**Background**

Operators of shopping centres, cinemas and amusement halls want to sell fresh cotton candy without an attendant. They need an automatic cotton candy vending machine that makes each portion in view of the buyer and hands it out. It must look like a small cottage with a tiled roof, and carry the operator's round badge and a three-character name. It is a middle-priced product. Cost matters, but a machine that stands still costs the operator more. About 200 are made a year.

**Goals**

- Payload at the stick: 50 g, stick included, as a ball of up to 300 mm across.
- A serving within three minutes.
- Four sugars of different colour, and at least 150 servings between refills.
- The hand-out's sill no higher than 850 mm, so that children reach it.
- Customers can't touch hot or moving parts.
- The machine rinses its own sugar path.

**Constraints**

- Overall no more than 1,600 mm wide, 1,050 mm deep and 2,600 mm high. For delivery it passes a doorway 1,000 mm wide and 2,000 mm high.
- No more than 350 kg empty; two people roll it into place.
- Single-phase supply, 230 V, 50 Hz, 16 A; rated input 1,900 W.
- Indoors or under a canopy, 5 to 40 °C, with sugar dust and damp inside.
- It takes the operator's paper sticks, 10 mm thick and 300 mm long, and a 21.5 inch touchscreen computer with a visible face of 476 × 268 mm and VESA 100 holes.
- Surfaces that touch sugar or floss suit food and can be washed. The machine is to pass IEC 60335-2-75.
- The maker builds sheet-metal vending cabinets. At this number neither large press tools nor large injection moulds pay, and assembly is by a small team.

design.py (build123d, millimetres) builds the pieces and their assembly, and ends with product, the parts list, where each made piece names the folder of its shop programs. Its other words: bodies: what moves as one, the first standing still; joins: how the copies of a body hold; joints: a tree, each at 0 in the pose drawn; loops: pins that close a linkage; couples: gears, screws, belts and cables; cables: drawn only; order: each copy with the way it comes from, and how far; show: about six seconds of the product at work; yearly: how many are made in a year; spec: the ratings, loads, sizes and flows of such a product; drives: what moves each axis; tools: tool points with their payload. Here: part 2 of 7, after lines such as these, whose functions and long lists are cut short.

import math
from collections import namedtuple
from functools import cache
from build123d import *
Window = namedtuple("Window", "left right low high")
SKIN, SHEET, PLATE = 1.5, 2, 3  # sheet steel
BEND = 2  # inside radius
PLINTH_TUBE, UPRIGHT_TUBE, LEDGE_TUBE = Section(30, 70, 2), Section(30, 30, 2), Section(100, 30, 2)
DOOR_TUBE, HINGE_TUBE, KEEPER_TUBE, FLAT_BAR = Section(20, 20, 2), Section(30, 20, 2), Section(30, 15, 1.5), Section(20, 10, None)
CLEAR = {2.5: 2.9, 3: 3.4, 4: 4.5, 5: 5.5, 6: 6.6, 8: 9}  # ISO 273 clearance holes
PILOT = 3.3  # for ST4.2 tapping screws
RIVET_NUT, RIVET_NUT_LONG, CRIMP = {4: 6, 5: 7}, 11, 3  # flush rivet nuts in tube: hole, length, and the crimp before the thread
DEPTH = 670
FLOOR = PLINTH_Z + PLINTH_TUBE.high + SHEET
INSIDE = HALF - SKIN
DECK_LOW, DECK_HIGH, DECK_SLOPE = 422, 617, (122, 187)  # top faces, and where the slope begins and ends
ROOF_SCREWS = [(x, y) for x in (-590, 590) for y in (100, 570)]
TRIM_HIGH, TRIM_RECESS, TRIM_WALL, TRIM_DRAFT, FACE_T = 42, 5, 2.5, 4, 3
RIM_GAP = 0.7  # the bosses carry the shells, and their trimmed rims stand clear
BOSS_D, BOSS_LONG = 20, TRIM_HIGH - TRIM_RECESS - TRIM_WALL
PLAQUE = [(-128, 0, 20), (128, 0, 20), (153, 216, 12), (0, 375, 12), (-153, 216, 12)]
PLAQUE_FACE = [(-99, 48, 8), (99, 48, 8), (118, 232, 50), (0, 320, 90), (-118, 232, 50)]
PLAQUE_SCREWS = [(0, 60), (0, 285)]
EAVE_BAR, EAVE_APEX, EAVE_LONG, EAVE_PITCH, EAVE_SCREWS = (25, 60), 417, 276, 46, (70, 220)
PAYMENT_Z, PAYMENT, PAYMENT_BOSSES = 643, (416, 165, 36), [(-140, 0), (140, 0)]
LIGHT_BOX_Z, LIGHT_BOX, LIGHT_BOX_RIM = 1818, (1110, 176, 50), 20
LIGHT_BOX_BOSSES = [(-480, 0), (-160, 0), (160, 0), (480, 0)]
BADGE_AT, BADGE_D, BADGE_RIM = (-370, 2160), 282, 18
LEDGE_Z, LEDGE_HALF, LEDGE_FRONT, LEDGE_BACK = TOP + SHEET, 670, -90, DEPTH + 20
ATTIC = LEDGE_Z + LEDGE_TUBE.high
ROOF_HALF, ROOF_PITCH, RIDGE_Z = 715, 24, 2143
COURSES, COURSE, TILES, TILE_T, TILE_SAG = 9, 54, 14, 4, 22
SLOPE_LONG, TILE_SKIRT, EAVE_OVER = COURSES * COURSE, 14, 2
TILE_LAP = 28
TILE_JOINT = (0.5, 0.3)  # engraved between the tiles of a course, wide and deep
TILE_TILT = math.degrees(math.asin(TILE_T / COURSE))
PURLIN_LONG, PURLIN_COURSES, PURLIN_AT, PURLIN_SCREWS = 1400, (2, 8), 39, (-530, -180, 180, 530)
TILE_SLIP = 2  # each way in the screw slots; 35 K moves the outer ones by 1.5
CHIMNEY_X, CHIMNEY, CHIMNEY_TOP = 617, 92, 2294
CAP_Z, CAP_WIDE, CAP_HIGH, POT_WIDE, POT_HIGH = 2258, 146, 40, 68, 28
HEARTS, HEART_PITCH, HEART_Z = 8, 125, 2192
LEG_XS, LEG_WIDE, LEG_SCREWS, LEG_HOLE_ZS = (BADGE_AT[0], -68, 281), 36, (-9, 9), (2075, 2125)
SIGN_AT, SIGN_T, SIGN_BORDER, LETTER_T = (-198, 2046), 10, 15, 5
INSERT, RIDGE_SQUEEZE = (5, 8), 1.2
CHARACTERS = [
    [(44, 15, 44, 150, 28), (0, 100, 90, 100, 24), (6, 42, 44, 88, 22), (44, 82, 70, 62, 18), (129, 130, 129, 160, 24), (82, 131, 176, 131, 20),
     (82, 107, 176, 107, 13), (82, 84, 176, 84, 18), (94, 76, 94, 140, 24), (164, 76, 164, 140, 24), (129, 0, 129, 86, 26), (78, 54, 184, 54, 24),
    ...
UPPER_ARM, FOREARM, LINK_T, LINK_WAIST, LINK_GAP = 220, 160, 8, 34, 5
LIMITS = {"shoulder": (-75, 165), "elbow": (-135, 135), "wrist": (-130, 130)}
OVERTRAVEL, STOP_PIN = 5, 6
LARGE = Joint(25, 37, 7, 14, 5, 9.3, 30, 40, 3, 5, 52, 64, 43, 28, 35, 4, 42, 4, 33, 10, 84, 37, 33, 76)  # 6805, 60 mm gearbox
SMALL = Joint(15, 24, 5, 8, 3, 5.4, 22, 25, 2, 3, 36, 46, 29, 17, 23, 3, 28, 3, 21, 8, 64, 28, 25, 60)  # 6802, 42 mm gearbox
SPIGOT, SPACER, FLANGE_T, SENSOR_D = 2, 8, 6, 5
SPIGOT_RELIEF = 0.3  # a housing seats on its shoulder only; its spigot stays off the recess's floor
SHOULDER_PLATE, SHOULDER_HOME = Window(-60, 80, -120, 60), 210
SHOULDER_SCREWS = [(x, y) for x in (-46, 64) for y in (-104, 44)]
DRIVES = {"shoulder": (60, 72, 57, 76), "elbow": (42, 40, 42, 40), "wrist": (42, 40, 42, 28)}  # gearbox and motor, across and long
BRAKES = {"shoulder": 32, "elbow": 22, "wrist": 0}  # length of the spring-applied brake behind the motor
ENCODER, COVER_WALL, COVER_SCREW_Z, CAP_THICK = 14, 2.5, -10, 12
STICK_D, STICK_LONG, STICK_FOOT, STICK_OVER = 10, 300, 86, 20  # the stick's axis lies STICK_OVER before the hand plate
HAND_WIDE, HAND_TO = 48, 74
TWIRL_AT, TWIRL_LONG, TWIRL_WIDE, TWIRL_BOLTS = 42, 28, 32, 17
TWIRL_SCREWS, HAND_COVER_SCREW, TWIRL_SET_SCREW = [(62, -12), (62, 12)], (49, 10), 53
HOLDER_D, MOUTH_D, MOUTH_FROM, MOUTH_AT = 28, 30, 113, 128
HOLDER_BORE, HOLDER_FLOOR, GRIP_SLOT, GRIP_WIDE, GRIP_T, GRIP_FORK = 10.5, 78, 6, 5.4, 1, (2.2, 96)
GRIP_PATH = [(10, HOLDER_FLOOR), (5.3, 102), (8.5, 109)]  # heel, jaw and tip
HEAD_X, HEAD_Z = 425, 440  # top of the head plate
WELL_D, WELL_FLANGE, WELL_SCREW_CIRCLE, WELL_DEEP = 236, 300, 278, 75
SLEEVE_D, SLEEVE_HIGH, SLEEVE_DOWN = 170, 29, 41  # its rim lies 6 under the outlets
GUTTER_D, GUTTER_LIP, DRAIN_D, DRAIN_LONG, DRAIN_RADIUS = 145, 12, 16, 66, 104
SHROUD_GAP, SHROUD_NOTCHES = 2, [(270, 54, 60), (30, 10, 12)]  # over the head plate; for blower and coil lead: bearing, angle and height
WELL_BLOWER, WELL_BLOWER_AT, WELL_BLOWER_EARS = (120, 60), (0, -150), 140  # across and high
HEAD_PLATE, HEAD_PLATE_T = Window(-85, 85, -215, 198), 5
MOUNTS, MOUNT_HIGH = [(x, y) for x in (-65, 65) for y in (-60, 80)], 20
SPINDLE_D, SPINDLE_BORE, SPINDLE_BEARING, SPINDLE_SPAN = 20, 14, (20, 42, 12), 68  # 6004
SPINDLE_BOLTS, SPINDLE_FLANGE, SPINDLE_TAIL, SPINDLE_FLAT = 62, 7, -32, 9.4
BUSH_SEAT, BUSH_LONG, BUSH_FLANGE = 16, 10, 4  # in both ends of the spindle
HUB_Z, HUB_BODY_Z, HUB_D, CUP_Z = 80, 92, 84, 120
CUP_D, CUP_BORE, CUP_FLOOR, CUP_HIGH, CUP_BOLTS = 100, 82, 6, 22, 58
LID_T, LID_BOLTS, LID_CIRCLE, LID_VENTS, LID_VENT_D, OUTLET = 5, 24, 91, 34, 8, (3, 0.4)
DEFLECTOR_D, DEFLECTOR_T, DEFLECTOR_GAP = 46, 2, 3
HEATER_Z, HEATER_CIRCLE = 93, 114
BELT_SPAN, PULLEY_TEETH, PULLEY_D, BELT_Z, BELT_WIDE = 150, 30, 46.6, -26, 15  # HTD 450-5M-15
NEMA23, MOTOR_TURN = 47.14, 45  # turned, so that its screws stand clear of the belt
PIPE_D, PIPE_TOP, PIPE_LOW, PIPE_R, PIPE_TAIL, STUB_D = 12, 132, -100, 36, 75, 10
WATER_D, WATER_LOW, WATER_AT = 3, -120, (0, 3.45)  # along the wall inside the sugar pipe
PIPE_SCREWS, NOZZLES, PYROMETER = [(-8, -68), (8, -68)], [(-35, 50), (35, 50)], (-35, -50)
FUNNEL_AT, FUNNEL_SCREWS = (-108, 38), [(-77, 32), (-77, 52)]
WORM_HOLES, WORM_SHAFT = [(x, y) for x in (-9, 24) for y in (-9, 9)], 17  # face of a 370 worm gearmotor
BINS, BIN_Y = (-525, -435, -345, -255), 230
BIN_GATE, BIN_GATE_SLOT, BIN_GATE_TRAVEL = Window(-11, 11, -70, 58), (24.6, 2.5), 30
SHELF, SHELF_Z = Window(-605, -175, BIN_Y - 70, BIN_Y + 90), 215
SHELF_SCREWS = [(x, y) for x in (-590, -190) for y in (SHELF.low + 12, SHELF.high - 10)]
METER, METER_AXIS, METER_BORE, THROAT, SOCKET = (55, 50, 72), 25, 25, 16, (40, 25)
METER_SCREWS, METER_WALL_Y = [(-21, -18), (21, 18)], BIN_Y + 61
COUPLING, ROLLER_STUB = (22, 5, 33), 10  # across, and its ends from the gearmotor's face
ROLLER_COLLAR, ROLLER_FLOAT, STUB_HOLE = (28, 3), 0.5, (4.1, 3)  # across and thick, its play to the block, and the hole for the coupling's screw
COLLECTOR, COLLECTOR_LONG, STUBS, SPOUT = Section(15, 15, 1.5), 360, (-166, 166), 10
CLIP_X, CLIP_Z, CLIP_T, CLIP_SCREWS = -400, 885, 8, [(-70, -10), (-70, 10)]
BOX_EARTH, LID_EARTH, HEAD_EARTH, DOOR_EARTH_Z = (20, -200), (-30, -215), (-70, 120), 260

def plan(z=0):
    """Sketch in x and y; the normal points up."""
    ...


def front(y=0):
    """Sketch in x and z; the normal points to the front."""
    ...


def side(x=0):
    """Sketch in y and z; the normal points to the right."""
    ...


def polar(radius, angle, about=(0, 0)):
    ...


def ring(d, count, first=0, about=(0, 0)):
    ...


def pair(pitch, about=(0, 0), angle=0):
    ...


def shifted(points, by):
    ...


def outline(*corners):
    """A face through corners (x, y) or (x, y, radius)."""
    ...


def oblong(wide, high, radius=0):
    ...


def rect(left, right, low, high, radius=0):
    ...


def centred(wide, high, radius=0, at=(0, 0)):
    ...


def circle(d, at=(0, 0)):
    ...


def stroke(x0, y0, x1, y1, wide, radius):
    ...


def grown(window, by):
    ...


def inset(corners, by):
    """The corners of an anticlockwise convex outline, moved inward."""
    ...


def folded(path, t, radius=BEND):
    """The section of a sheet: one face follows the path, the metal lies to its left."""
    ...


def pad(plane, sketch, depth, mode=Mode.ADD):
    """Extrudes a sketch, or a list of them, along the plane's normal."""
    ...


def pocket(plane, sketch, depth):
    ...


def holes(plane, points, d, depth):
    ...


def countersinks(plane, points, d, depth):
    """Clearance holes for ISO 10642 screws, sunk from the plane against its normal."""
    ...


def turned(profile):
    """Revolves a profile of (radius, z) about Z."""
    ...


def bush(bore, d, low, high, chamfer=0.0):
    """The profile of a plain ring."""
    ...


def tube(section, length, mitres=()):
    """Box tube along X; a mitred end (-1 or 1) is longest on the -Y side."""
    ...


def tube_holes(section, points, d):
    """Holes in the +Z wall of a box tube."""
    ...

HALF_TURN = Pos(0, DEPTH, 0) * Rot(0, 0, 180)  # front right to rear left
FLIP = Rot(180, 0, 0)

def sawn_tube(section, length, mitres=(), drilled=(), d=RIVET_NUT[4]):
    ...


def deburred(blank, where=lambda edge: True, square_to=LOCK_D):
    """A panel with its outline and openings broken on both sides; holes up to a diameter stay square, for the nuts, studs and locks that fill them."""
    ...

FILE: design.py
def make_pickup_clip():
    """A sprung hook of 1.5 N/mm holds the stick in a vee with 9 N. The arm pushes it in along -x, over a 16 degree ramp, with 7 N; the customer draws it out toward the front with 8 N."""
    foot = [(-50, 12.8, 3), (-56, 20, 3), (-84, 20, 4), (-84, -20, 4), (-56, -20, 4), (-46, -12, 6)]
    vee = [(-4, -12, 2), (-1.5, -6.6, 2), (-7, 1.2, 0.5), (-2, 4.7, 0.5), (-4, 6, 0.5), (-56, 6, 1.4)]
    hook = [(-56, 9, 1.4), (-1.2, 9, 1), (5.5, -2.5, 1), (38, 6.8, 1), (37, 10, 1), (8, 12.8, 6)]
    with BuildPart() as part:
        pad(plan(), outline(*foot, *vee, *hook), CLIP_T)
        holes(plan(), CLIP_SCREWS, CLEAR[4], CLIP_T)
    return part.part


# ================================================================ trim
def mound(corners, high, wall=0.0, below=0.0, edge=5.0):
    """A drafted block with a rounded top edge; with a wall, the room inside a shell of that shape."""
    lean = math.tan(math.radians(TRIM_DRAFT))
    block = Solid.extrude_taper(Pos(0, 0, -below) * outline(*inset(corners, wall - below * lean)), (0, 0, high - wall + below), TRIM_DRAFT)
    return block.fillet(edge - wall, block.faces().sort_by(Axis.Z)[-1].edges())


def sunk_mound(corners, recess, wall=0.0, below=0.0):
    """The same with a shallow, sloping recess for a flat face."""
    floor = TRIM_HIGH - TRIM_RECESS - wall
    dish = Solid.extrude_taper(Pos(0, 0, TRIM_HIGH + 1) * -outline(*inset(recess, -0.6 * wall - 0.58 * (TRIM_HIGH + 1 - floor))), (0, 0, floor - TRIM_HIGH - 1), 30)
    block = (mound(corners, TRIM_HIGH, wall, below) - dish).solid()
    return block.fillet(4 - wall, block.faces().sort_by(Axis.Z)[-1].inner_wires()[0].edges())


LIGHT_BOX_FACE = inset(oblong(*LIGHT_BOX), LIGHT_BOX_RIM)
BADGE = oblong(BADGE_D, BADGE_D, BADGE_D / 2)
BADGE_FACE = inset(BADGE, BADGE_RIM)
PAYMENT_HIGH = TRIM_HIGH - TRIM_RECESS


def plaque_form(wall=0.0, below=0.0):
    return sunk_mound(PLAQUE, PLAQUE_FACE, wall, below)


def light_box_form(wall=0.0, below=0.0):
    return sunk_mound(oblong(*LIGHT_BOX), LIGHT_BOX_FACE, wall, below)


def badge_form(wall=0.0, below=0.0):
    return sunk_mound(BADGE, BADGE_FACE, wall, below)


def payment_form(wall=0.0, below=0.0):
    return mound(oblong(*PAYMENT), PAYMENT_HIGH, wall, below)


def chimney_cap_form(wall=0.0, below=0.0):
    return mound(oblong(CAP_WIDE, CAP_WIDE, 10), CAP_HIGH, wall, below) + Pos(0, 0, CAP_HIGH - 8) * mound(oblong(POT_WIDE, POT_WIDE, 10), POT_HIGH + 8, wall)


def formed_shell(form, rim=RIM_GAP, wall=TRIM_WALL, drilled=()):
    with BuildPart() as part:
        add(form())
        add(form(wall, 1), mode=Mode.SUBTRACT)
        split(bisect_by=plan(rim), keep=Keep.TOP)
        for point, d, z in drilled:
            holes(plan(z), [point], d, -2 * wall)
    return part.part


def flat_face(corners, t=FACE_T):
    with BuildPart() as part:
        pad(plan(), outline(*corners), t)
    return part.part


def make_plaque_shell():
    return formed_shell(plaque_form, drilled=[(p, CLEAR[4], TRIM_HIGH - TRIM_RECESS) for p in PLAQUE_SCREWS])


def make_plaque_face():
    with BuildPart() as part:
        pad(plan(), outline(*inset(PLAQUE_FACE, 1)), FACE_T)
        holes(plan(), PLAQUE_SCREWS, CLEAR[4], FACE_T)
    return part.part


def eave_bar():
    """Its origin is the apex of the little roof."""
    wide, high = EAVE_BAR
    with BuildPart() as part:
        pad(plan(-high / 2), outline((0, 0), (wide * math.tan(math.radians(EAVE_PITCH)), -wide), (EAVE_LONG, -wide), (EAVE_LONG, 0)), high)
    return part.part


def plaque_eave(back):
    with BuildPart() as part:
        add(eave_bar())
        holes(plan(back * EAVE_BAR[1] / 2), [(x, -EAVE_BAR[0] / 2) for x in EAVE_SCREWS], PILOT, -back * 16)
    return part.part


def make_right_eave():
    return plaque_eave(-1)


def make_left_eave():
    return plaque_eave(1)


def make_payment_shell():
    return formed_shell(payment_form, 0.3)


def make_payment_face():
    return flat_face(inset(oblong(*PAYMENT), 8))


def make_light_box_shell():
    return formed_shell(light_box_form)


def make_light_box_face():
    return flat_face(inset(LIGHT_BOX_FACE, 1))


def make_badge_shell():
    return formed_shell(badge_form)


def make_badge_face():
    return flat_face(inset(BADGE_FACE, 1))


BADGE_WAY = (-40, -70)
BADGE_BOSSES = [(0, z - BADGE_AT[1]) for z in LEG_HOLE_ZS]


def make_badge_back():
    with BuildPart() as part:
        pad(plan(), circle(BADGE_D), -FACE_T)
        holes(plan(), BADGE_BOSSES, CLEAR[4], -FACE_T)
        holes(plan(), [BADGE_WAY], 8, -FACE_T)
    return part.part


def make_trim_boss():
    with BuildPart() as part:
        pad(plan(), circle(BOSS_D), BOSS_LONG)
        holes(plan(), [(0, 0)], PILOT, BOSS_LONG)
    return part.part


# ================================================================ roof
# The front slope: x along the eave, y up the slope from the eave, z out of the tiles.
FRONT_SLOPE = Pos(0, DEPTH / 2 - SHEET / 2 - 4, RIDGE_Z) * Rot(ROOF_PITCH, 0, 0) * Pos(0, -SLOPE_LONG, 0)
SLOPES = [FRONT_SLOPE, HALF_TURN * FRONT_SLOPE]


def course(k):
    """The top face of one course of tiles, from the tips of its scallops."""
    return Pos(0, k * COURSE, TILE_T) * Rot(-TILE_TILT, 0, 0)


PURLINS = [course(k) * Pos(0, PURLIN_AT, -TILE_T - DOOR_TUBE.high / 2) for k in PURLIN_COURSES]
LEG_SCREW_XS = [x + dx for x in LEG_XS for dx in LEG_SCREWS]
TILE_WAY, TILE_WAY_D = (BADGE_AT[0] + BADGE_WAY[0], 36), 8  # on the fourth course


def tile_joints(k):
    """Each runs up from between two scallops to the tip of the tile above."""
    wide = 2 * ROOF_HALF / TILES
    return [(-ROOF_HALF + wide * (n - 0.5 * (k % 2)), TILE_SAG + 2 if k else 0, COURSE - 1) for n in range(1, TILES + k % 2)]


def tile_course(k, screws=(), ways=()):
    """A strip of tiles that laps the one below; the first is straight, the others are scalloped and laid to a half bond."""
    wide, deep = 2 * ROOF_HALF / TILES, COURSE + TILE_LAP * (k < COURSES - 1)
    radius = (wide**2 / 4 + TILE_SAG**2) / (2 * TILE_SAG)
    tips = [circle(2 * radius, (-ROOF_HALF + wide * (n + 0.5 * (k % 2) - 0.5), radius)) for n in range(TILES + 2)]
    strip = rect(-ROOF_HALF, ROOF_HALF, -EAVE_OVER, deep)
    with BuildPart() as part:
        pad(plan(), strip & (rect(-ROOF_HALF, ROOF_HALF, TILE_SAG + 8, deep) + tips) if k else strip, -TILE_T)
        pocket(plan(), [rect(x - TILE_JOINT[0] / 2, x + TILE_JOINT[0] / 2, low, high) for x, low, high in tile_joints(k)], -TILE_JOINT[1])
        if screws:
            pocket(plan(), [centred(CLEAR[4] + 2 * TILE_SLIP, CLEAR[4], CLEAR[4] / 2, (x, PURLIN_AT)) for x in screws], -TILE_T)
        if ways:
            holes(plan(), ways, TILE_WAY_D, -TILE_T)
    return part.part


def make_eave_course():
    return tile_course(0)


def make_odd_course():
    return tile_course(1)


def make_even_course():
    return tile_course(2)


def make_purlin_course():
    return tile_course(PURLIN_COURSES[0], PURLIN_SCREWS)


def make_sign_course():
    return tile_course(PURLIN_COURSES[0], (*PURLIN_SCREWS, *LEG_SCREW_XS))


def make_cable_course():
    return tile_course(3, ways=[TILE_WAY])


def make_ridge_course():
    return tile_course(PURLIN_COURSES[1], PURLIN_SCREWS)


def make_eave_board():
    with BuildPart() as part:
        pad(front(-EAVE_OVER), rect(-ROOF_HALF + TILE_T, ROOF_HALF - TILE_T, -TILE_T - TILE_SKIRT, -TILE_T), -TILE_T)
    return part.part


def make_barge_board():
    """Its upper edge is stepped to the undersides of the courses."""
    steps = [(0, -EAVE_OVER, -TILE_T - TILE_SKIRT), (0, -EAVE_OVER, -TILE_T), *[(k, COURSE + TILE_LAP, z) for k in range(COURSES - 1) for z in (-TILE_T, 0)],
             (COURSES - 1, COURSE, -TILE_T), (COURSES - 1, COURSE - 2, -TILE_SKIRT)]
    with BuildPart() as part:
        pad(side(-TILE_T / 2), outline(*[(p.Y, p.Z) for k, y, z in steps for p in [(course(k) * Pos(0, y, z)).position]]), TILE_T)
    return part.part


def make_purlin():
    return sawn_tube(DOOR_TUBE, PURLIN_LONG, drilled=[(x, 0) for x in PURLIN_SCREWS], d=PILOT)


def make_sign_purlin():
    return sawn_tube(DOOR_TUBE, PURLIN_LONG, drilled=[(x, 0) for x in (*PURLIN_SCREWS, *LEG_SCREW_XS)], d=PILOT)


def make_ledge_rail():
    return sawn_tube(LEDGE_TUBE, 2 * LEDGE_HALF, (-1, 1))


LEDGE_Y = (LEDGE_FRONT + LEDGE_BACK) / 2
LEDGE_X = LEDGE_HALF - LEDGE_TUBE.wide / 2


def ledge_side(way):
    """Drawn upside down, with the holes for its rivet nuts on top."""
    return sawn_tube(LEDGE_TUBE, LEDGE_BACK - LEDGE_FRONT, (-1, 1), [(way * (LEDGE_Y - y), LEDGE_X - x) for x, y in ROOF_SCREWS[2:]], RIVET_NUT[5])


def make_right_ledge():
    return ledge_side(1)


def make_left_ledge():
    return ledge_side(-1)


def under_tiles(y):
    """The height of the attic's walls."""
    return RIDGE_Z - 8 - abs(DEPTH / 2 - y) * math.tan(math.radians(ROOF_PITCH))


def fascia(screws=(), ways=()):
    with BuildPart() as part:
        pad(front(), rect(-INSIDE, INSIDE, ATTIC, under_tiles(0)), -SKIN)
        if screws:
            holes(front(), screws, CLEAR[4], -SKIN)
            holes(front(), ways, LIGHT_BOX_WAY_D, -SKIN)
    return part.part


LIGHT_BOX_WAY, LIGHT_BOX_WAY_D = (-300, LIGHT_BOX_Z), 14


def make_front_fascia():
    return fascia(shifted(LIGHT_BOX_BOSSES, (0, LIGHT_BOX_Z)), [LIGHT_BOX_WAY])


def make_rear_fascia():
    return fascia()


RIDGE_LOW = RIDGE_Z - 40


def cut_gable():
    seats = [[(p.Y, p.Z) for p in [(slope * purlin * Pos(0, y, z)).position for y, z in ((-10.1, -10), (10.1, -10), (10.1, 30), (-10.1, 30))]] for slope in SLOPES for purlin in PURLINS]
    with BuildPart() as part:
        pad(side(INSIDE), outline((0, ATTIC), (DEPTH, ATTIC), (DEPTH, under_tiles(DEPTH)), (DEPTH / 2 + 40, under_tiles(DEPTH / 2 + 40)), (DEPTH / 2 + 40, RIDGE_LOW),
                                  (DEPTH / 2 - 40, RIDGE_LOW), (DEPTH / 2 - 40, under_tiles(DEPTH / 2 - 40)), (0, under_tiles(0))), SKIN)
        pad(side(INSIDE), rect(DEPTH / 2 - 30, DEPTH / 2 + 30, RIDGE_LOW - 1, RIDGE_Z - 22), SKIN)
        pocket(side(INSIDE), [outline(*seat) for seat in seats], SKIN)
    return part.part


def make_gable():
    return deburred(cut_gable(), lambda edge: round(edge.center().Y, 2) in (0, DEPTH))


def heart(size, at):
    lobes = [circle(0.58 * size, (at[0] + way * 0.23 * size, at[1] + 0.1 * size)) for way in (-1, 1)]
    return outline((at[0], at[1] - 0.56 * size), (at[0] + 0.42 * size, at[1] - 0.1 * size), (at[0], at[1] + 0.1 * size), (at[0] - 0.42 * size, at[1] - 0.1 * size)) + lobes


CREST_LOW, CREST_TOP = RIDGE_Z - 22, RIDGE_Z + 2
CREST_CORNER = 1  # radius in the openwork
POT_UNDERSIDE = CAP_Z + CAP_HIGH + POT_HIGH - TRIM_WALL


def cut_ridge_crest():
    """Ridge board with a row of hearts; its two tongues carry the chimneys and their caps."""
    face, inner = front(DEPTH / 2 + SHEET / 2), CHIMNEY / 2 - SKIN
    xs = [(k - (HEARTS - 1) / 2) * HEART_PITCH for k in range(HEARTS)]
    links = [(x + HEART_PITCH / 2, HEART_Z + 6) for x in [xs[0] - HEART_PITCH, *xs]]
    with BuildPart() as part:
        pad(face, rect(-ROOF_HALF, ROOF_HALF, CREST_LOW, CREST_TOP), SHEET)
        pad(face, rect(-INSIDE, INSIDE, CREST_LOW - 50, CREST_TOP), SHEET)
        pad(face, [heart(100, (x, HEART_Z)) for x in xs], SHEET)
        pad(face, [circle(28, p) for p in links], SHEET)
        for way in (-1, 1):
            wall = CHIMNEY_X - CHIMNEY / 2 - 1
            pad(face, outline((way * wall, CREST_LOW), (way * wall, CREST_TOP + 68), (way * (wall - 64), CREST_TOP + 52, 30), (way * (wall - 74), CREST_LOW)), SHEET)
            pad(face, rect(way * CHIMNEY_X - inner, way * CHIMNEY_X + inner, CREST_LOW, CHIMNEY_TOP - 10), SHEET)
            pad(side(way * CHIMNEY_X - 20), folded([(DEPTH / 2 + 24, POT_UNDERSIDE), (DEPTH / 2 - SHEET / 2, POT_UNDERSIDE), (DEPTH / 2 - SHEET / 2, CHIMNEY_TOP - 20)], SHEET), 40)
        pocket(face, [heart(78, (x, HEART_Z + 1)) for x in xs], SHEET)
        fillet([edge for edge in part.edges().filter_by(Axis.Y) if abs(edge.center().X) < wall + 1 and edge.center().Z > RIDGE_Z], CREST_CORNER)
        holes(face, links, 13, SHEET)
        holes(plan(POT_UNDERSIDE), CAP_SCREWS, PILOT, -SHEET)
    return part.part


def make_ridge_crest():
    return deburred(cut_ridge_crest(), lambda edge: edge.center().Z < CAP_Z, PILOT)


CAP_SCREWS = [(way * CHIMNEY_X, DEPTH / 2 + 14) for way in (-1, 1)]


SEAL_FACE = [(round(p.Y - (DEPTH - SHEET) / 2, 2), round(p.Z - RIDGE_Z, 2)) for z in (2, -7) for p in [(FRONT_SLOPE * course(COURSES - 1) * Pos(0, COURSE - RIDGE_SQUEEZE, z)).position]]
RIDGE_SEAL = [*SEAL_FACE, (0, SEAL_FACE[1][1]), (0, SEAL_FACE[0][1])]


def make_ridge_seal():
    """A foam wedge on the crest; the edge of the ridge course squeezes it by a quarter."""
    half = ROOF_HALF - TILE_T - 1
    with BuildPart() as part:
        pad(side(-half), outline(*RIDGE_SEAL), 2 * half)
    return part.part


def cut_chimney_half():
    """Two walls of a chimney, about its axis; the second is cut to the pitch of the roof."""
    half, apex = CHIMNEY / 2, CREST_TOP + 2.5
    low = apex - half * math.tan(math.radians(ROOF_PITCH - TILE_TILT))
    with BuildPart() as part:
        pad(plan(low), folded([(-half + SKIN, -half), (half, -half), (half, half)], SKIN), CHIMNEY_TOP - low)
        pocket(side(half - SKIN), outline((-half + 4, low), (half, low), (0, apex)), SKIN)
    return part.part


def make_chimney_half():
    return deburred(cut_chimney_half(), lambda edge: round(edge.center().Y, 2) == CHIMNEY / 2)


def make_chimney_cap():
    return formed_shell(chimney_cap_form, 0.5, drilled=[((0, CAP_SCREWS[0][1] - DEPTH / 2), CLEAR[4], CAP_HIGH + POT_HIGH)])


LEG_FOOT = FRONT_SLOPE * course(PURLIN_COURSES[0])
LEG_KNEE = (LEG_FOOT * Pos(0, COURSE - 3)).position
SIGN_Y = LEG_KNEE.Y - PLATE  # front face of the legs


def make_sign_leg():
    toe = (LEG_FOOT * Pos(0, PURLIN_AT - 9)).position
    with BuildPart() as part:
        pad(side(-LEG_WIDE / 2), folded([(toe.Y, toe.Z), (LEG_KNEE.Y, LEG_KNEE.Z), (LEG_KNEE.Y, LEG_HOLE_ZS[1] + 14)], PLATE, PLATE), LEG_WIDE)
        holes(Plane(LEG_FOOT), [(x, PURLIN_AT) for x in LEG_SCREWS], CLEAR[4], PLATE + 0.1)
        holes(front(SIGN_Y), [(0, z) for z in LEG_HOLE_ZS], CLEAR[4], -PLATE)
    return part.part


SIGN_SCREWS = [(x - SIGN_AT[0], z - SIGN_AT[1]) for x in LEG_XS[1:] for z in LEG_HOLE_ZS]


def make_sign_board():
    """Follows the characters at the width of a border."""
    patches = []
    for x0, y0, x1, y1, wide in sum(CHARACTERS, []):
        way = Vector(x1 - x0, y1 - y0).normalized() * SIGN_BORDER
        patches.append(stroke(x0 - way.X, y0 - way.Y, x1 + way.X, y1 + way.Y, wide + 2 * SIGN_BORDER, SIGN_BORDER + 3))
    with BuildPart() as part:
        pad(plan(), Face((rect(20, 580, 16, 128) + patches).face().outer_wire()), SIGN_T)
        holes(plan(), SIGN_SCREWS, INSERT[0], INSERT[1])
    return part.part


def character(k):
    with BuildPart() as part:
        pad(plan(), [stroke(*line, 5) for line in CHARACTERS[k]], LETTER_T)
    return part.part


def make_first_character():
    return character(0)


def make_second_character():
    return character(1)


def make_third_character():
    return character(2)


# ================================================================ arm
# A joint is drawn from the back face of the plate that carries it, with z toward the window.
def gear_face(joint):
    return SPIGOT - 2 * joint.width - SPACER - 2 - joint.pilot_high


def driven_face(joint):
    return joint.plate + LINK_GAP


def housing_profile(joint):
    face, floor, nose = gear_face(joint), SPIGOT - 2 * joint.width - SPACER, SPIGOT - SPIGOT_RELIEF
    bore, lip, spigot, outside = joint.outer / 2, joint.outer / 2 - 1.5, joint.spigot / 2 - 0.02, joint.housing / 2
    return [(joint.pilot / 2 + 0.02, face), (outside - 0.5, face), (outside, face + 0.5), (outside, 0), (spigot, 0), (spigot, nose - 0.4), (spigot - 0.4, nose), (bore + 0.4, nose),
            (bore, nose - 0.4), (bore, floor), (lip, floor), (lip, face + joint.pilot_high), (joint.pilot / 2 + 0.02, face + joint.pilot_high)]


def shaft_profile(joint):
    tail, flange = gear_face(joint) + joint.pilot_high + 0.5, joint.plate + 1
    bore, seat, collar, rim = joint.output / 2, joint.bore / 2 + 0.005, joint.collar / 2, joint.flange / 2 - 0.02
    return [(bore + 0.4, tail), (seat - 0.5, tail), (seat, tail + 0.5), (seat, SPIGOT), (collar - 0.3, SPIGOT), (collar, SPIGOT + 0.8), (collar, flange), (rim, flange),
            (rim, flange + FLANGE_T - 0.4), (rim - 0.4, flange + FLANGE_T), (bore, flange + FLANGE_T), (bore, tail + 0.4)]


def spacer_profile(joint):
    return bush(joint.outer - 3, joint.outer - 0.1, 0, SPACER)


def inner_spacer_profile(joint):
    return bush(joint.bore + 0.1, joint.bore + 2.6, 0, SPACER)


def joint_housing(joint, cover_screws):
    with BuildPart() as part:
        turned(housing_profile(joint))
        holes(plan(), ring(joint.bolt_circle, 4, 45), CLEAR[joint.bolt], gear_face(joint))
        for way in cover_screws:
            holes(front(way * joint.housing / 2), [(0, COVER_SCREW_Z)], 3, way * 8)
    return part.part


def joint_shaft(joint):
    with BuildPart() as part:
        turned(shaft_profile(joint))
        pocket(plan(-30), rect(0, joint.keyway, -joint.key / 2, joint.key / 2), 60)  # DIN 6885 keyway
        holes(plan(joint.plate + 1), ring(joint.flange_circle, 4, 45), joint.flange_bolt, FLANGE_T)
    return part.part


def turned_piece(profile):
    with BuildPart() as part:
        turned(profile)
    return part.part


def make_shoulder_housing():
    return joint_housing(LARGE, ())


def make_joint_housing():
    return joint_housing(SMALL, (-1, 1))


def make_shoulder_shaft():
    return joint_shaft(LARGE)


def make_joint_shaft():
    return joint_shaft(SMALL)


def make_shoulder_spacer():
    return turned_piece(spacer_profile(LARGE))


def make_joint_spacer():
    return turned_piece(spacer_profile(SMALL))


def make_shoulder_inner_spacer():
    return turned_piece(inner_spacer_profile(LARGE))


def make_joint_inner_spacer():
    return turned_piece(inner_spacer_profile(SMALL))


def stop_pins(joint, name):
    """The driven link's pin meets these a little beyond each end of the range."""
    beyond = OVERTRAVEL + 2 * math.degrees(math.asin(STOP_PIN / 2 / joint.stop))
    return [polar(joint.stop, LIMITS[name][0] - beyond), polar(joint.stop, LIMITS[name][1] + beyond)]


def carrying_end(joint, name, x, home=180):
    """Seats for housing and seal, and holes for gearbox screws, stop pins and home sensor."""
    bolts = ring(joint.bolt_circle, 4, 45, (x, 0))
    holes(plan(), [(x, 0)], joint.seal, joint.plate)
    holes(plan(), [(x, 0)], joint.spigot, SPIGOT)
    holes(plan(), bolts, CLEAR[joint.bolt], joint.plate)
    holes(plan(joint.plate), bolts, 1.5 * joint.bolt + 2, -joint.bolt - 0.3)
    holes(plan(), shifted(stop_pins(joint, name), (x, 0)), STOP_PIN, joint.plate)
    holes(plan(), [polar(joint.sensor, home, (x, 0))], SENSOR_D + 0.1, joint.plate)


def cap_screws(joint):
    return pair(joint.cap - 16, angle=90)


def driven_end(joint, capped=True):
    """A recess for the shaft's flange, its screws, the stop pin and the home magnet."""
    holes(plan(), [(0, 0)], joint.flange, FLANGE_T + 1 - LINK_GAP)
    countersinks(plan(LINK_T), ring(joint.flange_circle, 4, 45), joint.flange_bolt, LINK_T)
    countersinks(plan(LINK_T), [(0, 0)], joint.bolt, LINK_T)
    holes(plan(), [(joint.stop, 0)], STOP_PIN, LINK_T)
    holes(plan(), [(-joint.sensor, 0)], 4.1, 2)
    if capped:
        holes(plan(), cap_screws(joint), 3, LINK_T)


def link_outline(length, root):
    bone = (circle(root.boss) + [circle(SMALL.boss, (length, 0)), rect(0, length, -LINK_WAIST / 2, LINK_WAIST / 2)]).face()
    return bone.fillet_2d(24, [v for v in bone.vertices() if abs(abs(v.Y) - LINK_WAIST / 2) < 0.01])


def make_shoulder_plate():
    with BuildPart() as part:
        pad(plan(), rect(*SHOULDER_PLATE, 8), LARGE.plate)
        carrying_end(LARGE, "shoulder", 0, SHOULDER_HOME)
        countersinks(plan(LARGE.plate), SHOULDER_SCREWS, 5, LARGE.plate)
    return part.part


def make_upper_arm():
    with BuildPart() as part:
        pad(plan(), link_outline(UPPER_ARM, LARGE), LINK_T)
        driven_end(LARGE)
        carrying_end(SMALL, "elbow", UPPER_ARM)
    return part.part


def make_forearm():
    with BuildPart() as part:
        pad(plan(), link_outline(FOREARM, SMALL), LINK_T)
        driven_end(SMALL)
        carrying_end(SMALL, "wrist", FOREARM)
    return part.part


def make_hand_plate():
    shape = (circle(SMALL.boss) + outline((0, -HAND_WIDE / 2), (HAND_TO, -HAND_WIDE / 2, 4), (HAND_TO, HAND_WIDE / 2, 4), (0, HAND_WIDE / 2))).face()
    with BuildPart() as part:
        pad(plan(), shape.fillet_2d(12, [v for v in shape.vertices() if abs(abs(v.Y) - HAND_WIDE / 2) < 0.01 and v.X < HAND_TO / 2]), LINK_T)
        driven_end(SMALL, capped=False)
        countersinks(Plane(FLIP), TWIRL_SCREWS, 3, LINK_T)
    return part.part


def joint_cap(joint):
    """A round cap with a dished, spoked face."""
    r, h = joint.cap / 2, CAP_THICK
    with BuildPart() as part:
        turned([(r - 2, 0), (r, 0), (r, h, 4), (r - 13, h), (r - 15, h - 3), (6, h - 3), (5, h), (0, h), (0, h - 5), (r - 2, h - 5)])
        pad(plan(h - 3), [stroke(*polar(4, a), *polar(r - 12, a), 3, 0) for a in range(0, 360, 60)], 2)
        pad(plan(), [circle(10, p) for p in cap_screws(joint)], h - 4)
        holes(plan(), cap_screws(joint), CLEAR[3], h)
        holes(plan(h), cap_screws(joint), 6.4, -3.3)
    return part.part


def make_shoulder_cap():
    return joint_cap(LARGE)


def make_elbow_cap():
    return joint_cap(SMALL)


COVER_ROOM, COVER_DRAFT, COVER_NECK, COVER_WAY = Window(-35, 23.5, -23.5, 23.5), 0.018, 16, 9
COVER_FILLET = 2  # in the corners between its walls; their other side has one wall more
COVER_DEEP = -gear_face(SMALL) + DRIVES["elbow"][1] + DRIVES["elbow"][3] + BRAKES["elbow"] + ENCODER + 2


def cover_form(wall):
    """A rounded sleeve that narrows to a cable neck."""
    lean, neck = COVER_DRAFT * COVER_DEEP, COVER_NECK + 2 * wall
    sections = [(0, rect(*grown(COVER_ROOM, wall), 7 + wall)), (-COVER_DEEP - 0.5 * wall, rect(*grown(COVER_ROOM, wall - lean), 7 + wall - lean)),
                (-COVER_DEEP - 12 - 0.6 * wall, centred(neck, neck, 5 + wall)), (-COVER_DEEP - 18 - wall, centred(neck - 0.4, neck - 0.4, 4.8 + wall))]
    form = Solid.make_loft([(plan(z) * section).outer_wire() for z, section in sections], True)
    for (z, _), more in zip(sections[1:], (wall, COVER_WALL - wall, wall)):
        form = form.fillet(COVER_FILLET + more, form.edges().filter_by_position(Axis.Z, z - 0.01, z + 0.01))
    return form


def moulded_cover():
    with BuildPart() as part:
        add(cover_form(COVER_WALL))
        add(cover_form(0), mode=Mode.SUBTRACT)
        holes(plan(-COVER_DEEP), [(0, 0)], COVER_WAY, -25)
    return part.part


def make_drive_cover():
    with BuildPart() as part:
        add(moulded_cover())
        holes(front(30), [(0, COVER_SCREW_Z)], CLEAR[3], 60)
    return part.part


# The hand's inside is drawn along the stick: z from the wrist to the tip, x toward the window.
TWIRL_TOP = TWIRL_AT + TWIRL_LONG
TWIRL_SEAT, TWIRL_BORE = TWIRL_TOP - 2 * SMALL.width, SMALL.outer + 0.03  # the 6802 bearings slide in on the holder, with retaining compound
COVER_SCREW_X = HAND_COVER_SCREW[1] - STICK_OVER
HAND_CABLE = (-8, -2)  # where the twirl motor's lead leaves the cover


def twirl_outline():
    half = TWIRL_WIDE / 2
    return outline((-STICK_OVER, -half), (half, -half, half), (half, half, half), (-STICK_OVER, half))


def make_twirl_housing():
    half = TWIRL_WIDE / 2
    with BuildPart() as part:
        pad(plan(TWIRL_AT), twirl_outline(), TWIRL_LONG)
        holes(plan(TWIRL_TOP), [(0, 0)], TWIRL_BORE, TWIRL_SEAT - TWIRL_TOP)
        holes(plan(TWIRL_TOP), [(0, 0)], 22, 3 - TWIRL_LONG)
        holes(plan(TWIRL_AT), [(0, 0)], 7.1, 3)
        holes(plan(TWIRL_AT), pair(TWIRL_BOLTS), CLEAR[2.5], 3)
        holes(side(-STICK_OVER), [(y, z) for z, y in TWIRL_SCREWS], 3, 11)
        holes(side(half), [(0, TWIRL_SET_SCREW)], 4.5, -half)  # reaches the set screw
        for way in (-1, 1):
            holes(front(way * half), [(COVER_SCREW_X, HAND_COVER_SCREW[0])], 3, way * 7)
    return part.part


def make_hand_cover():
    with BuildPart() as part:
        for wall, mode in ((0, Mode.ADD), (COVER_WALL, Mode.SUBTRACT)):
            r, top, edge = HAND_WIDE / 2 - wall, HAND_TO - wall, 4 - wall
            revolve(side() * outline((0, -r), (r, -r, r), (r, top, edge), (0, top)), Axis.Z, -180, mode=mode)
            pad(side(), outline((-r, -r, r), (r, -r, r), (r, top, edge), (-r, top, edge)), -STICK_OVER, mode)
        pocket(plan(TWIRL_TOP + 0.5), outline((-STICK_OVER, -9.5), (9.5, -9.5, 9.5), (9.5, 9.5, 9.5), (-STICK_OVER, 9.5)), 6)
        for way in (-1, 1):
            pad(front(way * TWIRL_WIDE / 2), circle(9, (COVER_SCREW_X, HAND_COVER_SCREW[0])), -way * 6.5)
        holes(front(30), [(COVER_SCREW_X, HAND_COVER_SCREW[0])], CLEAR[3], 60)
        holes(front(-30), [HAND_CABLE], 6, -12)
    return part.part


HOLDER_TAIL = TWIRL_AT + 7
HOLDER_PROFILE = [(2, HOLDER_TAIL), (7, HOLDER_TAIL), (7.505, HOLDER_TAIL + 0.5), (7.505, TWIRL_TOP), (8.75, TWIRL_TOP), (8.75, HAND_TO + 1), (HOLDER_D / 2, HAND_TO + 1),
                  (HOLDER_D / 2, MOUTH_FROM), (MOUTH_D / 2, MOUTH_FROM + 1), (MOUTH_D / 2, MOUTH_AT - 0.5), (MOUTH_D / 2 - 0.5, MOUTH_AT), (13, MOUTH_AT),
                  (HOLDER_BORE / 2, MOUTH_FROM + 2), (HOLDER_BORE / 2, HOLDER_FLOOR), (0, HOLDER_FLOOR), (0, HOLDER_TAIL + 10), (2, HOLDER_TAIL + 10)]


GRIP_WINDOW = (-GRIP_SLOT / 2, GRIP_SLOT / 2, HOLDER_FLOOR + 1, MOUTH_FROM - 1, GRIP_SLOT / 2)
GRIP_SEAT = (-5.5, 5.5, HOLDER_FLOOR, HOLDER_FLOOR + 6, 3)  # under the stick's foot


def make_stick_holder():
    """The windows are narrower than the stick, so that the bore guides it over 29 mm, to 1.1 degrees."""
    with BuildPart() as part:
        turned(HOLDER_PROFILE)
        pocket(side(-20), rect(*GRIP_WINDOW), 40)
        pocket(side(-20), rect(*GRIP_SEAT), 40)
        holes(plan(HOLDER_FLOOR), [(0, 0)], 2.5, -8)
        holes(side(), [(0, TWIRL_SET_SCREW)], 3, 10)
    return part.part

def make_grip_spring():
    """Two ramped jaws, drawn 0.45 into the stick, press with 4.5 N each. The edges of their forks bite into the paper lengthwise: 0.03 N m in turning, 3 N along the stick."""
    with BuildPart() as part:
        pad(front(GRIP_WIDE / 2), folded([*[(-x, z) for x, z in reversed(GRIP_PATH)], *GRIP_PATH], GRIP_T, 4 * GRIP_T), GRIP_WIDE)
        holes(plan(HOLDER_FLOOR), [(0, 0)], CLEAR[2.5], GRIP_T)
        pocket(side(-20), rect(-GRIP_FORK[0] / 2, GRIP_FORK[0] / 2, GRIP_FORK[1], MOUTH_FROM), 40)
    return part.part


CUSHION = (5.2, 0.5, STICK_FOOT - HOLDER_FLOOR - GRIP_T)  # outside, wire and fitted length


def make_cushion_spring():
    """Its lower end is sprung over the head of the grip spring's screw, so that it stays in an empty holder."""
    return turned_piece(bush(CUSHION[0] - 2 * CUSHION[1], CUSHION[0], 0, CUSHION[2]))


# ================================================================ head
# Drawn about the spindle, from the top of the head plate.
SPINDLE_HOUSING_PROFILE = [(21.4, 0), (38, 0), (38, SPINDLE_FLANGE - 0.5), (37.5, SPINDLE_FLANGE), (26, SPINDLE_FLANGE),
                           (26, SPINDLE_SPAN + 4), (25, SPINDLE_SPAN + 5), (12.8, SPINDLE_SPAN + 5), (12.8, SPINDLE_SPAN + 1.5),
                           (18.5, SPINDLE_SPAN + 1.5), (18.5, SPINDLE_SPAN), (21, SPINDLE_SPAN), (21, 0.4)]
SPINDLE_SPACER_PROFILE = bush(37, 41.9, SPINDLE_BEARING[2], SPINDLE_SPAN - SPINDLE_BEARING[2])
SPINDLE_INNER_SPACER_PROFILE = bush(SPINDLE_D + 0.1, 24.9, SPINDLE_BEARING[2], SPINDLE_SPAN - SPINDLE_BEARING[2])
SPINDLE_LOW, SPINDLE_TOP = SPINDLE_TAIL - 6, CUP_Z + CUP_FLOOR
SPINDLE_PROFILE = [(BUSH_SEAT / 2, SPINDLE_LOW), (9.5, SPINDLE_LOW), (9.99, SPINDLE_LOW + 0.5), (9.99, -1), (10.005, 0), (10.005, SPINDLE_SPAN), (12.5, SPINDLE_SPAN), (12.5, HUB_Z),
                   (9.99, HUB_Z), (9.99, SPINDLE_TOP - 0.5), (9.5, SPINDLE_TOP), (BUSH_SEAT / 2, SPINDLE_TOP), (BUSH_SEAT / 2, SPINDLE_TOP - BUSH_LONG),
                   (SPINDLE_BORE / 2, SPINDLE_TOP - BUSH_LONG), (SPINDLE_BORE / 2, SPINDLE_LOW + BUSH_LONG), (BUSH_SEAT / 2, SPINDLE_LOW + BUSH_LONG)]
PIPE_BUSH_PROFILE = [(PIPE_D / 2 + 0.15, 1 - BUSH_LONG), (BUSH_SEAT / 2 - 0.4, 1 - BUSH_LONG), (BUSH_SEAT / 2 + 0.04, 1.5 - BUSH_LONG), (BUSH_SEAT / 2 + 0.04, 0), (9.5, 0), (9.5, BUSH_FLANGE),
                     (PIPE_D / 2 + 0.65, BUSH_FLANGE), (PIPE_D / 2 + 0.15, BUSH_FLANGE - 0.5)]
HUB_PROFILE = [(10.4, HUB_Z), (19.5, HUB_Z), (20, HUB_Z + 0.5), (20, HUB_BODY_Z), (HUB_D / 2, HUB_BODY_Z), (HUB_D / 2, CUP_Z - 0.5), (HUB_D / 2 - 0.5, CUP_Z), (10, CUP_Z), (10, HUB_Z + 0.4)]
LID_Z = CUP_Z + CUP_HIGH
CUP_PROFILE = [(10, CUP_Z), (CUP_D / 2 - 1, CUP_Z), (CUP_D / 2, CUP_Z + 1), (CUP_D / 2, LID_Z), (CUP_BORE / 2, LID_Z), (CUP_BORE / 2, SPINDLE_TOP), (10, SPINDLE_TOP)]
LID_PROFILE = [(0, LID_Z), (CUP_D / 2, LID_Z), (CUP_D / 2, LID_Z + LID_T - 0.5), (CUP_D / 2 - 0.5, LID_Z + LID_T), (0, LID_Z + LID_T)]
DEFLECTOR_Z = LID_Z - DEFLECTOR_GAP - DEFLECTOR_T
DEFLECTOR_PROFILE = [(0, DEFLECTOR_Z), (DEFLECTOR_D / 2, DEFLECTOR_Z), (DEFLECTOR_D / 2, LID_Z - DEFLECTOR_GAP), (8, LID_Z - DEFLECTOR_GAP), (8, LID_Z), (0, LID_Z)]
HUB_SCREW_Z = (HUB_Z + HUB_BODY_Z) / 2
HEATER_POSTS = ring(HEATER_CIRCLE, 3, 90)
MOTOR_AT = (0, BELT_SPAN)
MOTOR_SCREWS = ring(NEMA23 * math.sqrt(2), 4, 45 + MOTOR_TURN, MOTOR_AT)
WELL_BLOWER_SCREWS = pair(WELL_BLOWER_EARS, WELL_BLOWER_AT)


def make_head_plate():
    with BuildPart() as part:
        pad(plan(), rect(*HEAD_PLATE, 12), -HEAD_PLATE_T)
        holes(plan(), [(0, 0)], 37, -HEAD_PLATE_T)
        pocket(plan(), [centred(38.4, 42.4, 19.2, MOTOR_AT), *[centred(5.5, 9.5, 2.75, p) for p in MOTOR_SCREWS]], -HEAD_PLATE_T)  # slots set the belt's tension
        holes(plan(), MOUNTS, CLEAR[5], -HEAD_PLATE_T)
        holes(plan(), [*NOZZLES, PYROMETER], 8.4, -HEAD_PLATE_T)
        holes(plan(), HEATER_POSTS, CLEAR[4], -HEAD_PLATE_T)
        holes(plan(), ring(SPINDLE_BOLTS, 4, 45), 5, -HEAD_PLATE_T)
        holes(plan(), PIPE_SCREWS + FUNNEL_SCREWS + WELL_BLOWER_SCREWS + [HEAD_EARTH], 4, -HEAD_PLATE_T)
    return part.part


def make_spindle_housing():
    with BuildPart() as part:
        turned(SPINDLE_HOUSING_PROFILE)
        holes(plan(), ring(SPINDLE_BOLTS, 4, 45), CLEAR[5], SPINDLE_FLANGE)
    return part.part


def make_spindle_spacer():
    return turned_piece(SPINDLE_SPACER_PROFILE)


def make_spindle_inner_spacer():
    return turned_piece(SPINDLE_INNER_SPACER_PROFILE)


def make_pipe_bush():
    """Centres the sugar pipe and closes the gap round it to 6 mm2; the upper one's flange is a weir in the cup."""
    return turned_piece(PIPE_BUSH_PROFILE)


HUB_FLAT = (-11, 11, HUB_SCREW_Z - 3.5, HUB_SCREW_Z + 3.5, 3.5)


def make_spindle():
    """Two flats keep the hub's set screws driving when heat has widened the hub. Its stainless neck passes only 50 W to the blown housing, and the upper bearing stays near 120 C."""
    with BuildPart() as part:
        turned(SPINDLE_PROFILE)
        for way in (-1, 1):
            pocket(side(way * SPINDLE_FLAT), rect(*HUB_FLAT), way * 2)
    return part.part


def make_head_hub():
    """Magnetic steel: the coil's field makes about 1050 W in its rim. Sugar, windage and conveying air take 600 W, for which it runs 50 K over the cup's 190 C."""
    with BuildPart() as part:
        turned(HUB_PROFILE)
        holes(plan(CUP_Z), ring(CUP_BOLTS, 4, 45), 5, -15)
        holes(side(-20), [(0, HUB_SCREW_Z)], 4, 40)
    return part.part


OUTLET_ANGLES = [360 * (k + 0.5) / LID_BOLTS for k in range(LID_BOLTS)]


def make_head_cup():
    with BuildPart() as part:
        turned(CUP_PROFILE)
        holes(plan(CUP_Z), ring(CUP_BOLTS, 4, 45), CLEAR[5], CUP_FLOOR)
        holes(plan(LID_Z), ring(LID_CIRCLE, LID_BOLTS), 4, -10)
        pocket(plan(LID_Z), [stroke(*polar(CUP_BORE / 2 - 2, a), *polar(CUP_D / 2 + 2, a), OUTLET[0], 0) for a in OUTLET_ANGLES], -OUTLET[1])  # the melt leaves here
    return part.part


def make_head_lid():
    """The conveying air leaves by its six vents, 300 mm2 in all."""
    with BuildPart() as part:
        turned(LID_PROFILE)
        holes(plan(LID_Z), ring(LID_CIRCLE, LID_BOLTS), CLEAR[4], LID_T)
        holes(plan(LID_Z), ring(LID_VENTS, 6), LID_VENT_D, LID_T)
        holes(plan(LID_Z), [(0, 0)], CLEAR[4], LID_T)
    return part.part


def make_deflector():
    """Flings sugar and rinse water out to the cup's wall; only the air turns back over it to the vents."""
    with BuildPart() as part:
        turned(DEFLECTOR_PROFILE)
        holes(plan(LID_Z), [(0, 0)], 4, DEFLECTOR_Z - LID_Z)
    return part.part


def make_heater_post():
    with BuildPart() as part:
        pad(plan(), circle(8), HEATER_Z)
        holes(plan(), [(0, 0)], 4, 11)
        holes(plan(HEATER_Z), [(0, 0)], 4, -11)
    return part.part


def make_sugar_pipe():
    corner = (PIPE_R - PIPE_R * math.sqrt(0.5), PIPE_LOW + PIPE_R - PIPE_R * math.sqrt(0.5))
    path = Wire([Edge.make_line((0, 0, PIPE_TOP), (0, 0, PIPE_LOW + PIPE_R)), Edge.make_three_point_arc((0, 0, PIPE_LOW + PIPE_R), (0, *corner), (0, PIPE_R, PIPE_LOW)),
                 Edge.make_line((0, PIPE_R, PIPE_LOW), (0, PIPE_TAIL, PIPE_LOW))])
    with BuildPart() as part:
        sweep(plan(PIPE_TOP) * (circle(PIPE_D) - circle(PIPE_D - 2)).face(), path)
        holes(plan(PIPE_LOW - PIPE_D), [WATER_AT], WATER_D + 0.1, PIPE_D + PIPE_R / 2)
    return part.part


def make_water_tube():
    """Brings rinse water into the hot cup and past the dry sugar way; it leaves through the outlets."""
    return turned_piece(bush(WATER_D - 1, WATER_D, WATER_LOW, PIPE_TOP))


def make_pipe_bracket():
    with BuildPart() as part:
        pad(side(-16), folded([(16, -48), (-52, -48), (-52, -HEAD_PLATE_T), (-78, -HEAD_PLATE_T)], PLATE, PLATE), 32)
        holes(plan(-HEAD_PLATE_T), PIPE_SCREWS, CLEAR[4], -PLATE)
        holes(plan(-48), [(0, 0)], PIPE_D + 0.2, -PLATE)
    return part.part


def make_funnel_clip():
    x, y = FUNNEL_AT
    with BuildPart() as part:
        pad(plan(), outline((x - 27, y - 27, 27), (-86, y - 27, 5), (-70, y - 11, 5), (-70, y + 27, 5), (x - 27, y + 27, 27)), SHEET)
        holes(plan(), [FUNNEL_AT], 40, SHEET)
        holes(plan(), FUNNEL_SCREWS, CLEAR[4], SHEET)
    return part.part


# The well is drawn from the top of the deck.
def make_well_flange():
    with BuildPart() as part:
        pad(plan(), circle(WELL_FLANGE) - circle(WELL_D - 2 * SKIN), SKIN)
        holes(plan(), ring(WELL_SCREW_CIRCLE, 5, 90), CLEAR[4], SKIN)
    return part.part


def make_well_sleeve():
    return turned_piece(bush(WELL_D - 2 * SKIN, WELL_D, -WELL_DEEP, 0))


def make_inner_sleeve():
    return turned_piece(bush(SLEEVE_D - 2 * SKIN, SLEEVE_D, -SLEEVE_DOWN - SLEEVE_HIGH, -SLEEVE_DOWN))


GUTTER_Z, SHROUD_Z = -WELL_DEEP, HEAD_Z + SHROUD_GAP - DECK_HIGH
DRAIN_AT = polar(DRAIN_RADIUS, math.degrees(math.atan2(FUNNEL_AT[1], FUNNEL_AT[0])))


def make_gutter_floor():
    """Closes the well, takes what runs down both sleeves, and drains over the funnel."""
    with BuildPart() as part:
        pad(plan(GUTTER_Z), circle(WELL_D) - circle(GUTTER_D - 2 * SKIN) - circle(DRAIN_D - 2, DRAIN_AT), -SKIN)
    return part.part


def make_drain_spout():
    return turned_piece(bush(DRAIN_D - 2, DRAIN_D, -DRAIN_LONG, 0))


def make_air_shroud():
    """Leads the well blower's 0.05 m3/s up round coil and cup: about 6 m/s in the 8000 mm2 ring, which lifts the floss and keeps drips off the coil."""
    with BuildPart() as part:
        turned(bush(GUTTER_D - 2 * SKIN, GUTTER_D, SHROUD_Z, GUTTER_Z - SKIN))
        for bearing, angle, high in SHROUD_NOTCHES:
            pocket(plan(SHROUD_Z), outline((0, 0), polar(GUTTER_D, bearing - angle / 2), polar(GUTTER_D, bearing + angle / 2)), high)
    return part.part


def make_gutter_lip():
    return turned_piece(bush(GUTTER_D - 2 * SKIN, GUTTER_D, GUTTER_Z, GUTTER_Z + GUTTER_LIP))


def make_sleeve_stay():
    with BuildPart() as part:
        pad(front(SKIN / 2), rect(SLEEVE_D / 2, WELL_D / 2 - SKIN - 0.02, -SLEEVE_DOWN - SLEEVE_HIGH + 2, -SLEEVE_DOWN - 7), SKIN)
    return part.part


# ================================================================ sugar feed
def make_sugar_shelf():
    left, right, near, far = SHELF
    inner = SHEET + BEND
    with BuildPart() as part:
        pad(front(far), folded([(right - 28, FLOOR), (right, FLOOR), (right, SHELF_Z), (left, SHELF_Z), (left, FLOOR), (left + 28, FLOOR)], SHEET), far - near)
        pocket(side(left), [outline((near, FLOOR + 20), (BIN_Y - 35, SHELF_Z - 20), (BIN_Y - 35, SHELF_Z), (near, SHELF_Z)),
                            outline((far, FLOOR + 20), (far, SHELF_Z), (METER_WALL_Y - BEND, SHELF_Z), (METER_WALL_Y - BEND, SHELF_Z - 20))], right - left)
        pad(side(BINS[0] - 30), folded([(BIN_Y, SHELF_Z - SHEET), (METER_WALL_Y + SHEET, SHELF_Z - SHEET), (METER_WALL_Y + SHEET, SHELF_Z + 46)], SHEET), BINS[-1] - BINS[0] + 70)
        holes(plan(FLOOR), SHELF_SCREWS, CLEAR[4], SHEET)
        for x in BINS:
            holes(plan(SHELF_Z), [(x, BIN_Y)], SPOUT, -SHEET)
            holes(plan(SHELF_Z), shifted(METER_SCREWS, (x, BIN_Y)), CLEAR[4], -SHEET)
            holes(front(METER_WALL_Y), [(x, SHELF_Z + METER_AXIS)], 8, -SHEET)
            holes(front(METER_WALL_Y), shifted(WORM_HOLES, (x, SHELF_Z + METER_AXIS)), CLEAR[3], -SHEET)
    return part.part


BINS_X = sum(BINS) / len(BINS)


def make_collecting_box():
    """The blower's air runs along it at 9 m/s and takes up what the rollers drop."""
    with BuildPart() as part:
        tube(COLLECTOR, COLLECTOR_LONG)
        tube_holes(COLLECTOR, [(x - BINS_X, 0) for x in BINS], SPOUT)
        holes(front(COLLECTOR.wide / 2), [(x, 0) for x in STUBS], STUB_D - 2, COLLECTOR.wall)
    return part.part


def make_hose_stub():
    return turned_piece(bush(STUB_D - 2, STUB_D, 0, 30))


GATE_WAY = (BIN_GATE.right - BIN_GATE.left + 2, METER[1] + 30, 8)


def make_meter_block():
    wide, deep, high = METER
    with BuildPart() as part:
        pad(plan(), centred(wide, deep), high)
        holes(plan(high), [(0, 0)], SOCKET[0], -SOCKET[1])
        pocket(plan(high), centred(*GATE_WAY), -SOCKET[1])  # the bin's gate lifts out through this
        holes(plan(), [(0, 0)], THROAT, high)
        holes(front(deep / 2), [(0, METER_AXIS)], METER_BORE, deep)
        holes(plan(), METER_SCREWS, 4, 12)
    return part.part


# Rollers and hubs are drawn from the gearmotor's face, with the set screw toward +y.
METER_POCKET, METER_POCKET_Z, SET_SCREW_Z, STUB_SCREW_Z = 10, METER_WALL_Y + SHEET - BIN_Y, 10, COUPLING[2] - 6
ROLLER_FROM, ROLLER_TO = [METER_POCKET_Z + way * METER[1] / 2 for way in (-1, 1)]
COLLAR_FROM, COLLAR_TO = ROLLER_FROM - ROLLER_FLOAT - ROLLER_COLLAR[1], ROLLER_FROM - ROLLER_FLOAT
METER_ROLLER_PROFILE = [(0, 21), (ROLLER_STUB / 2 - 0.5, 21), (ROLLER_STUB / 2 - 0.02, 21.5), (ROLLER_STUB / 2 - 0.02, COLLAR_FROM),
                        (ROLLER_COLLAR[0] / 2, COLLAR_FROM), (ROLLER_COLLAR[0] / 2, COLLAR_TO), (METER_BORE / 2 - 0.1, COLLAR_TO),
                        (METER_BORE / 2 - 0.1, ROLLER_TO - 0.5), (METER_BORE / 2 - 0.6, ROLLER_TO), (0, ROLLER_TO)]


def make_meter_roller():
    """It runs in its block's bore, and its collar keeps it in the Oldham coupling, which takes up 1 mm and 2 degrees between it and the gearmotor."""
    with BuildPart() as part:
        turned(METER_ROLLER_PROFILE)
        holes(front(ROLLER_STUB / 2), [(0, STUB_SCREW_Z)], *STUB_HOLE)  # the coupling's screw stands in here and drives it
        for angle in range(0, 360, 90):
            holes(Plane((*polar(7.4, angle), METER_POCKET_Z), z_dir=(*polar(1, angle), 0)), [(0, 0)], METER_POCKET, 6)
    return part.part
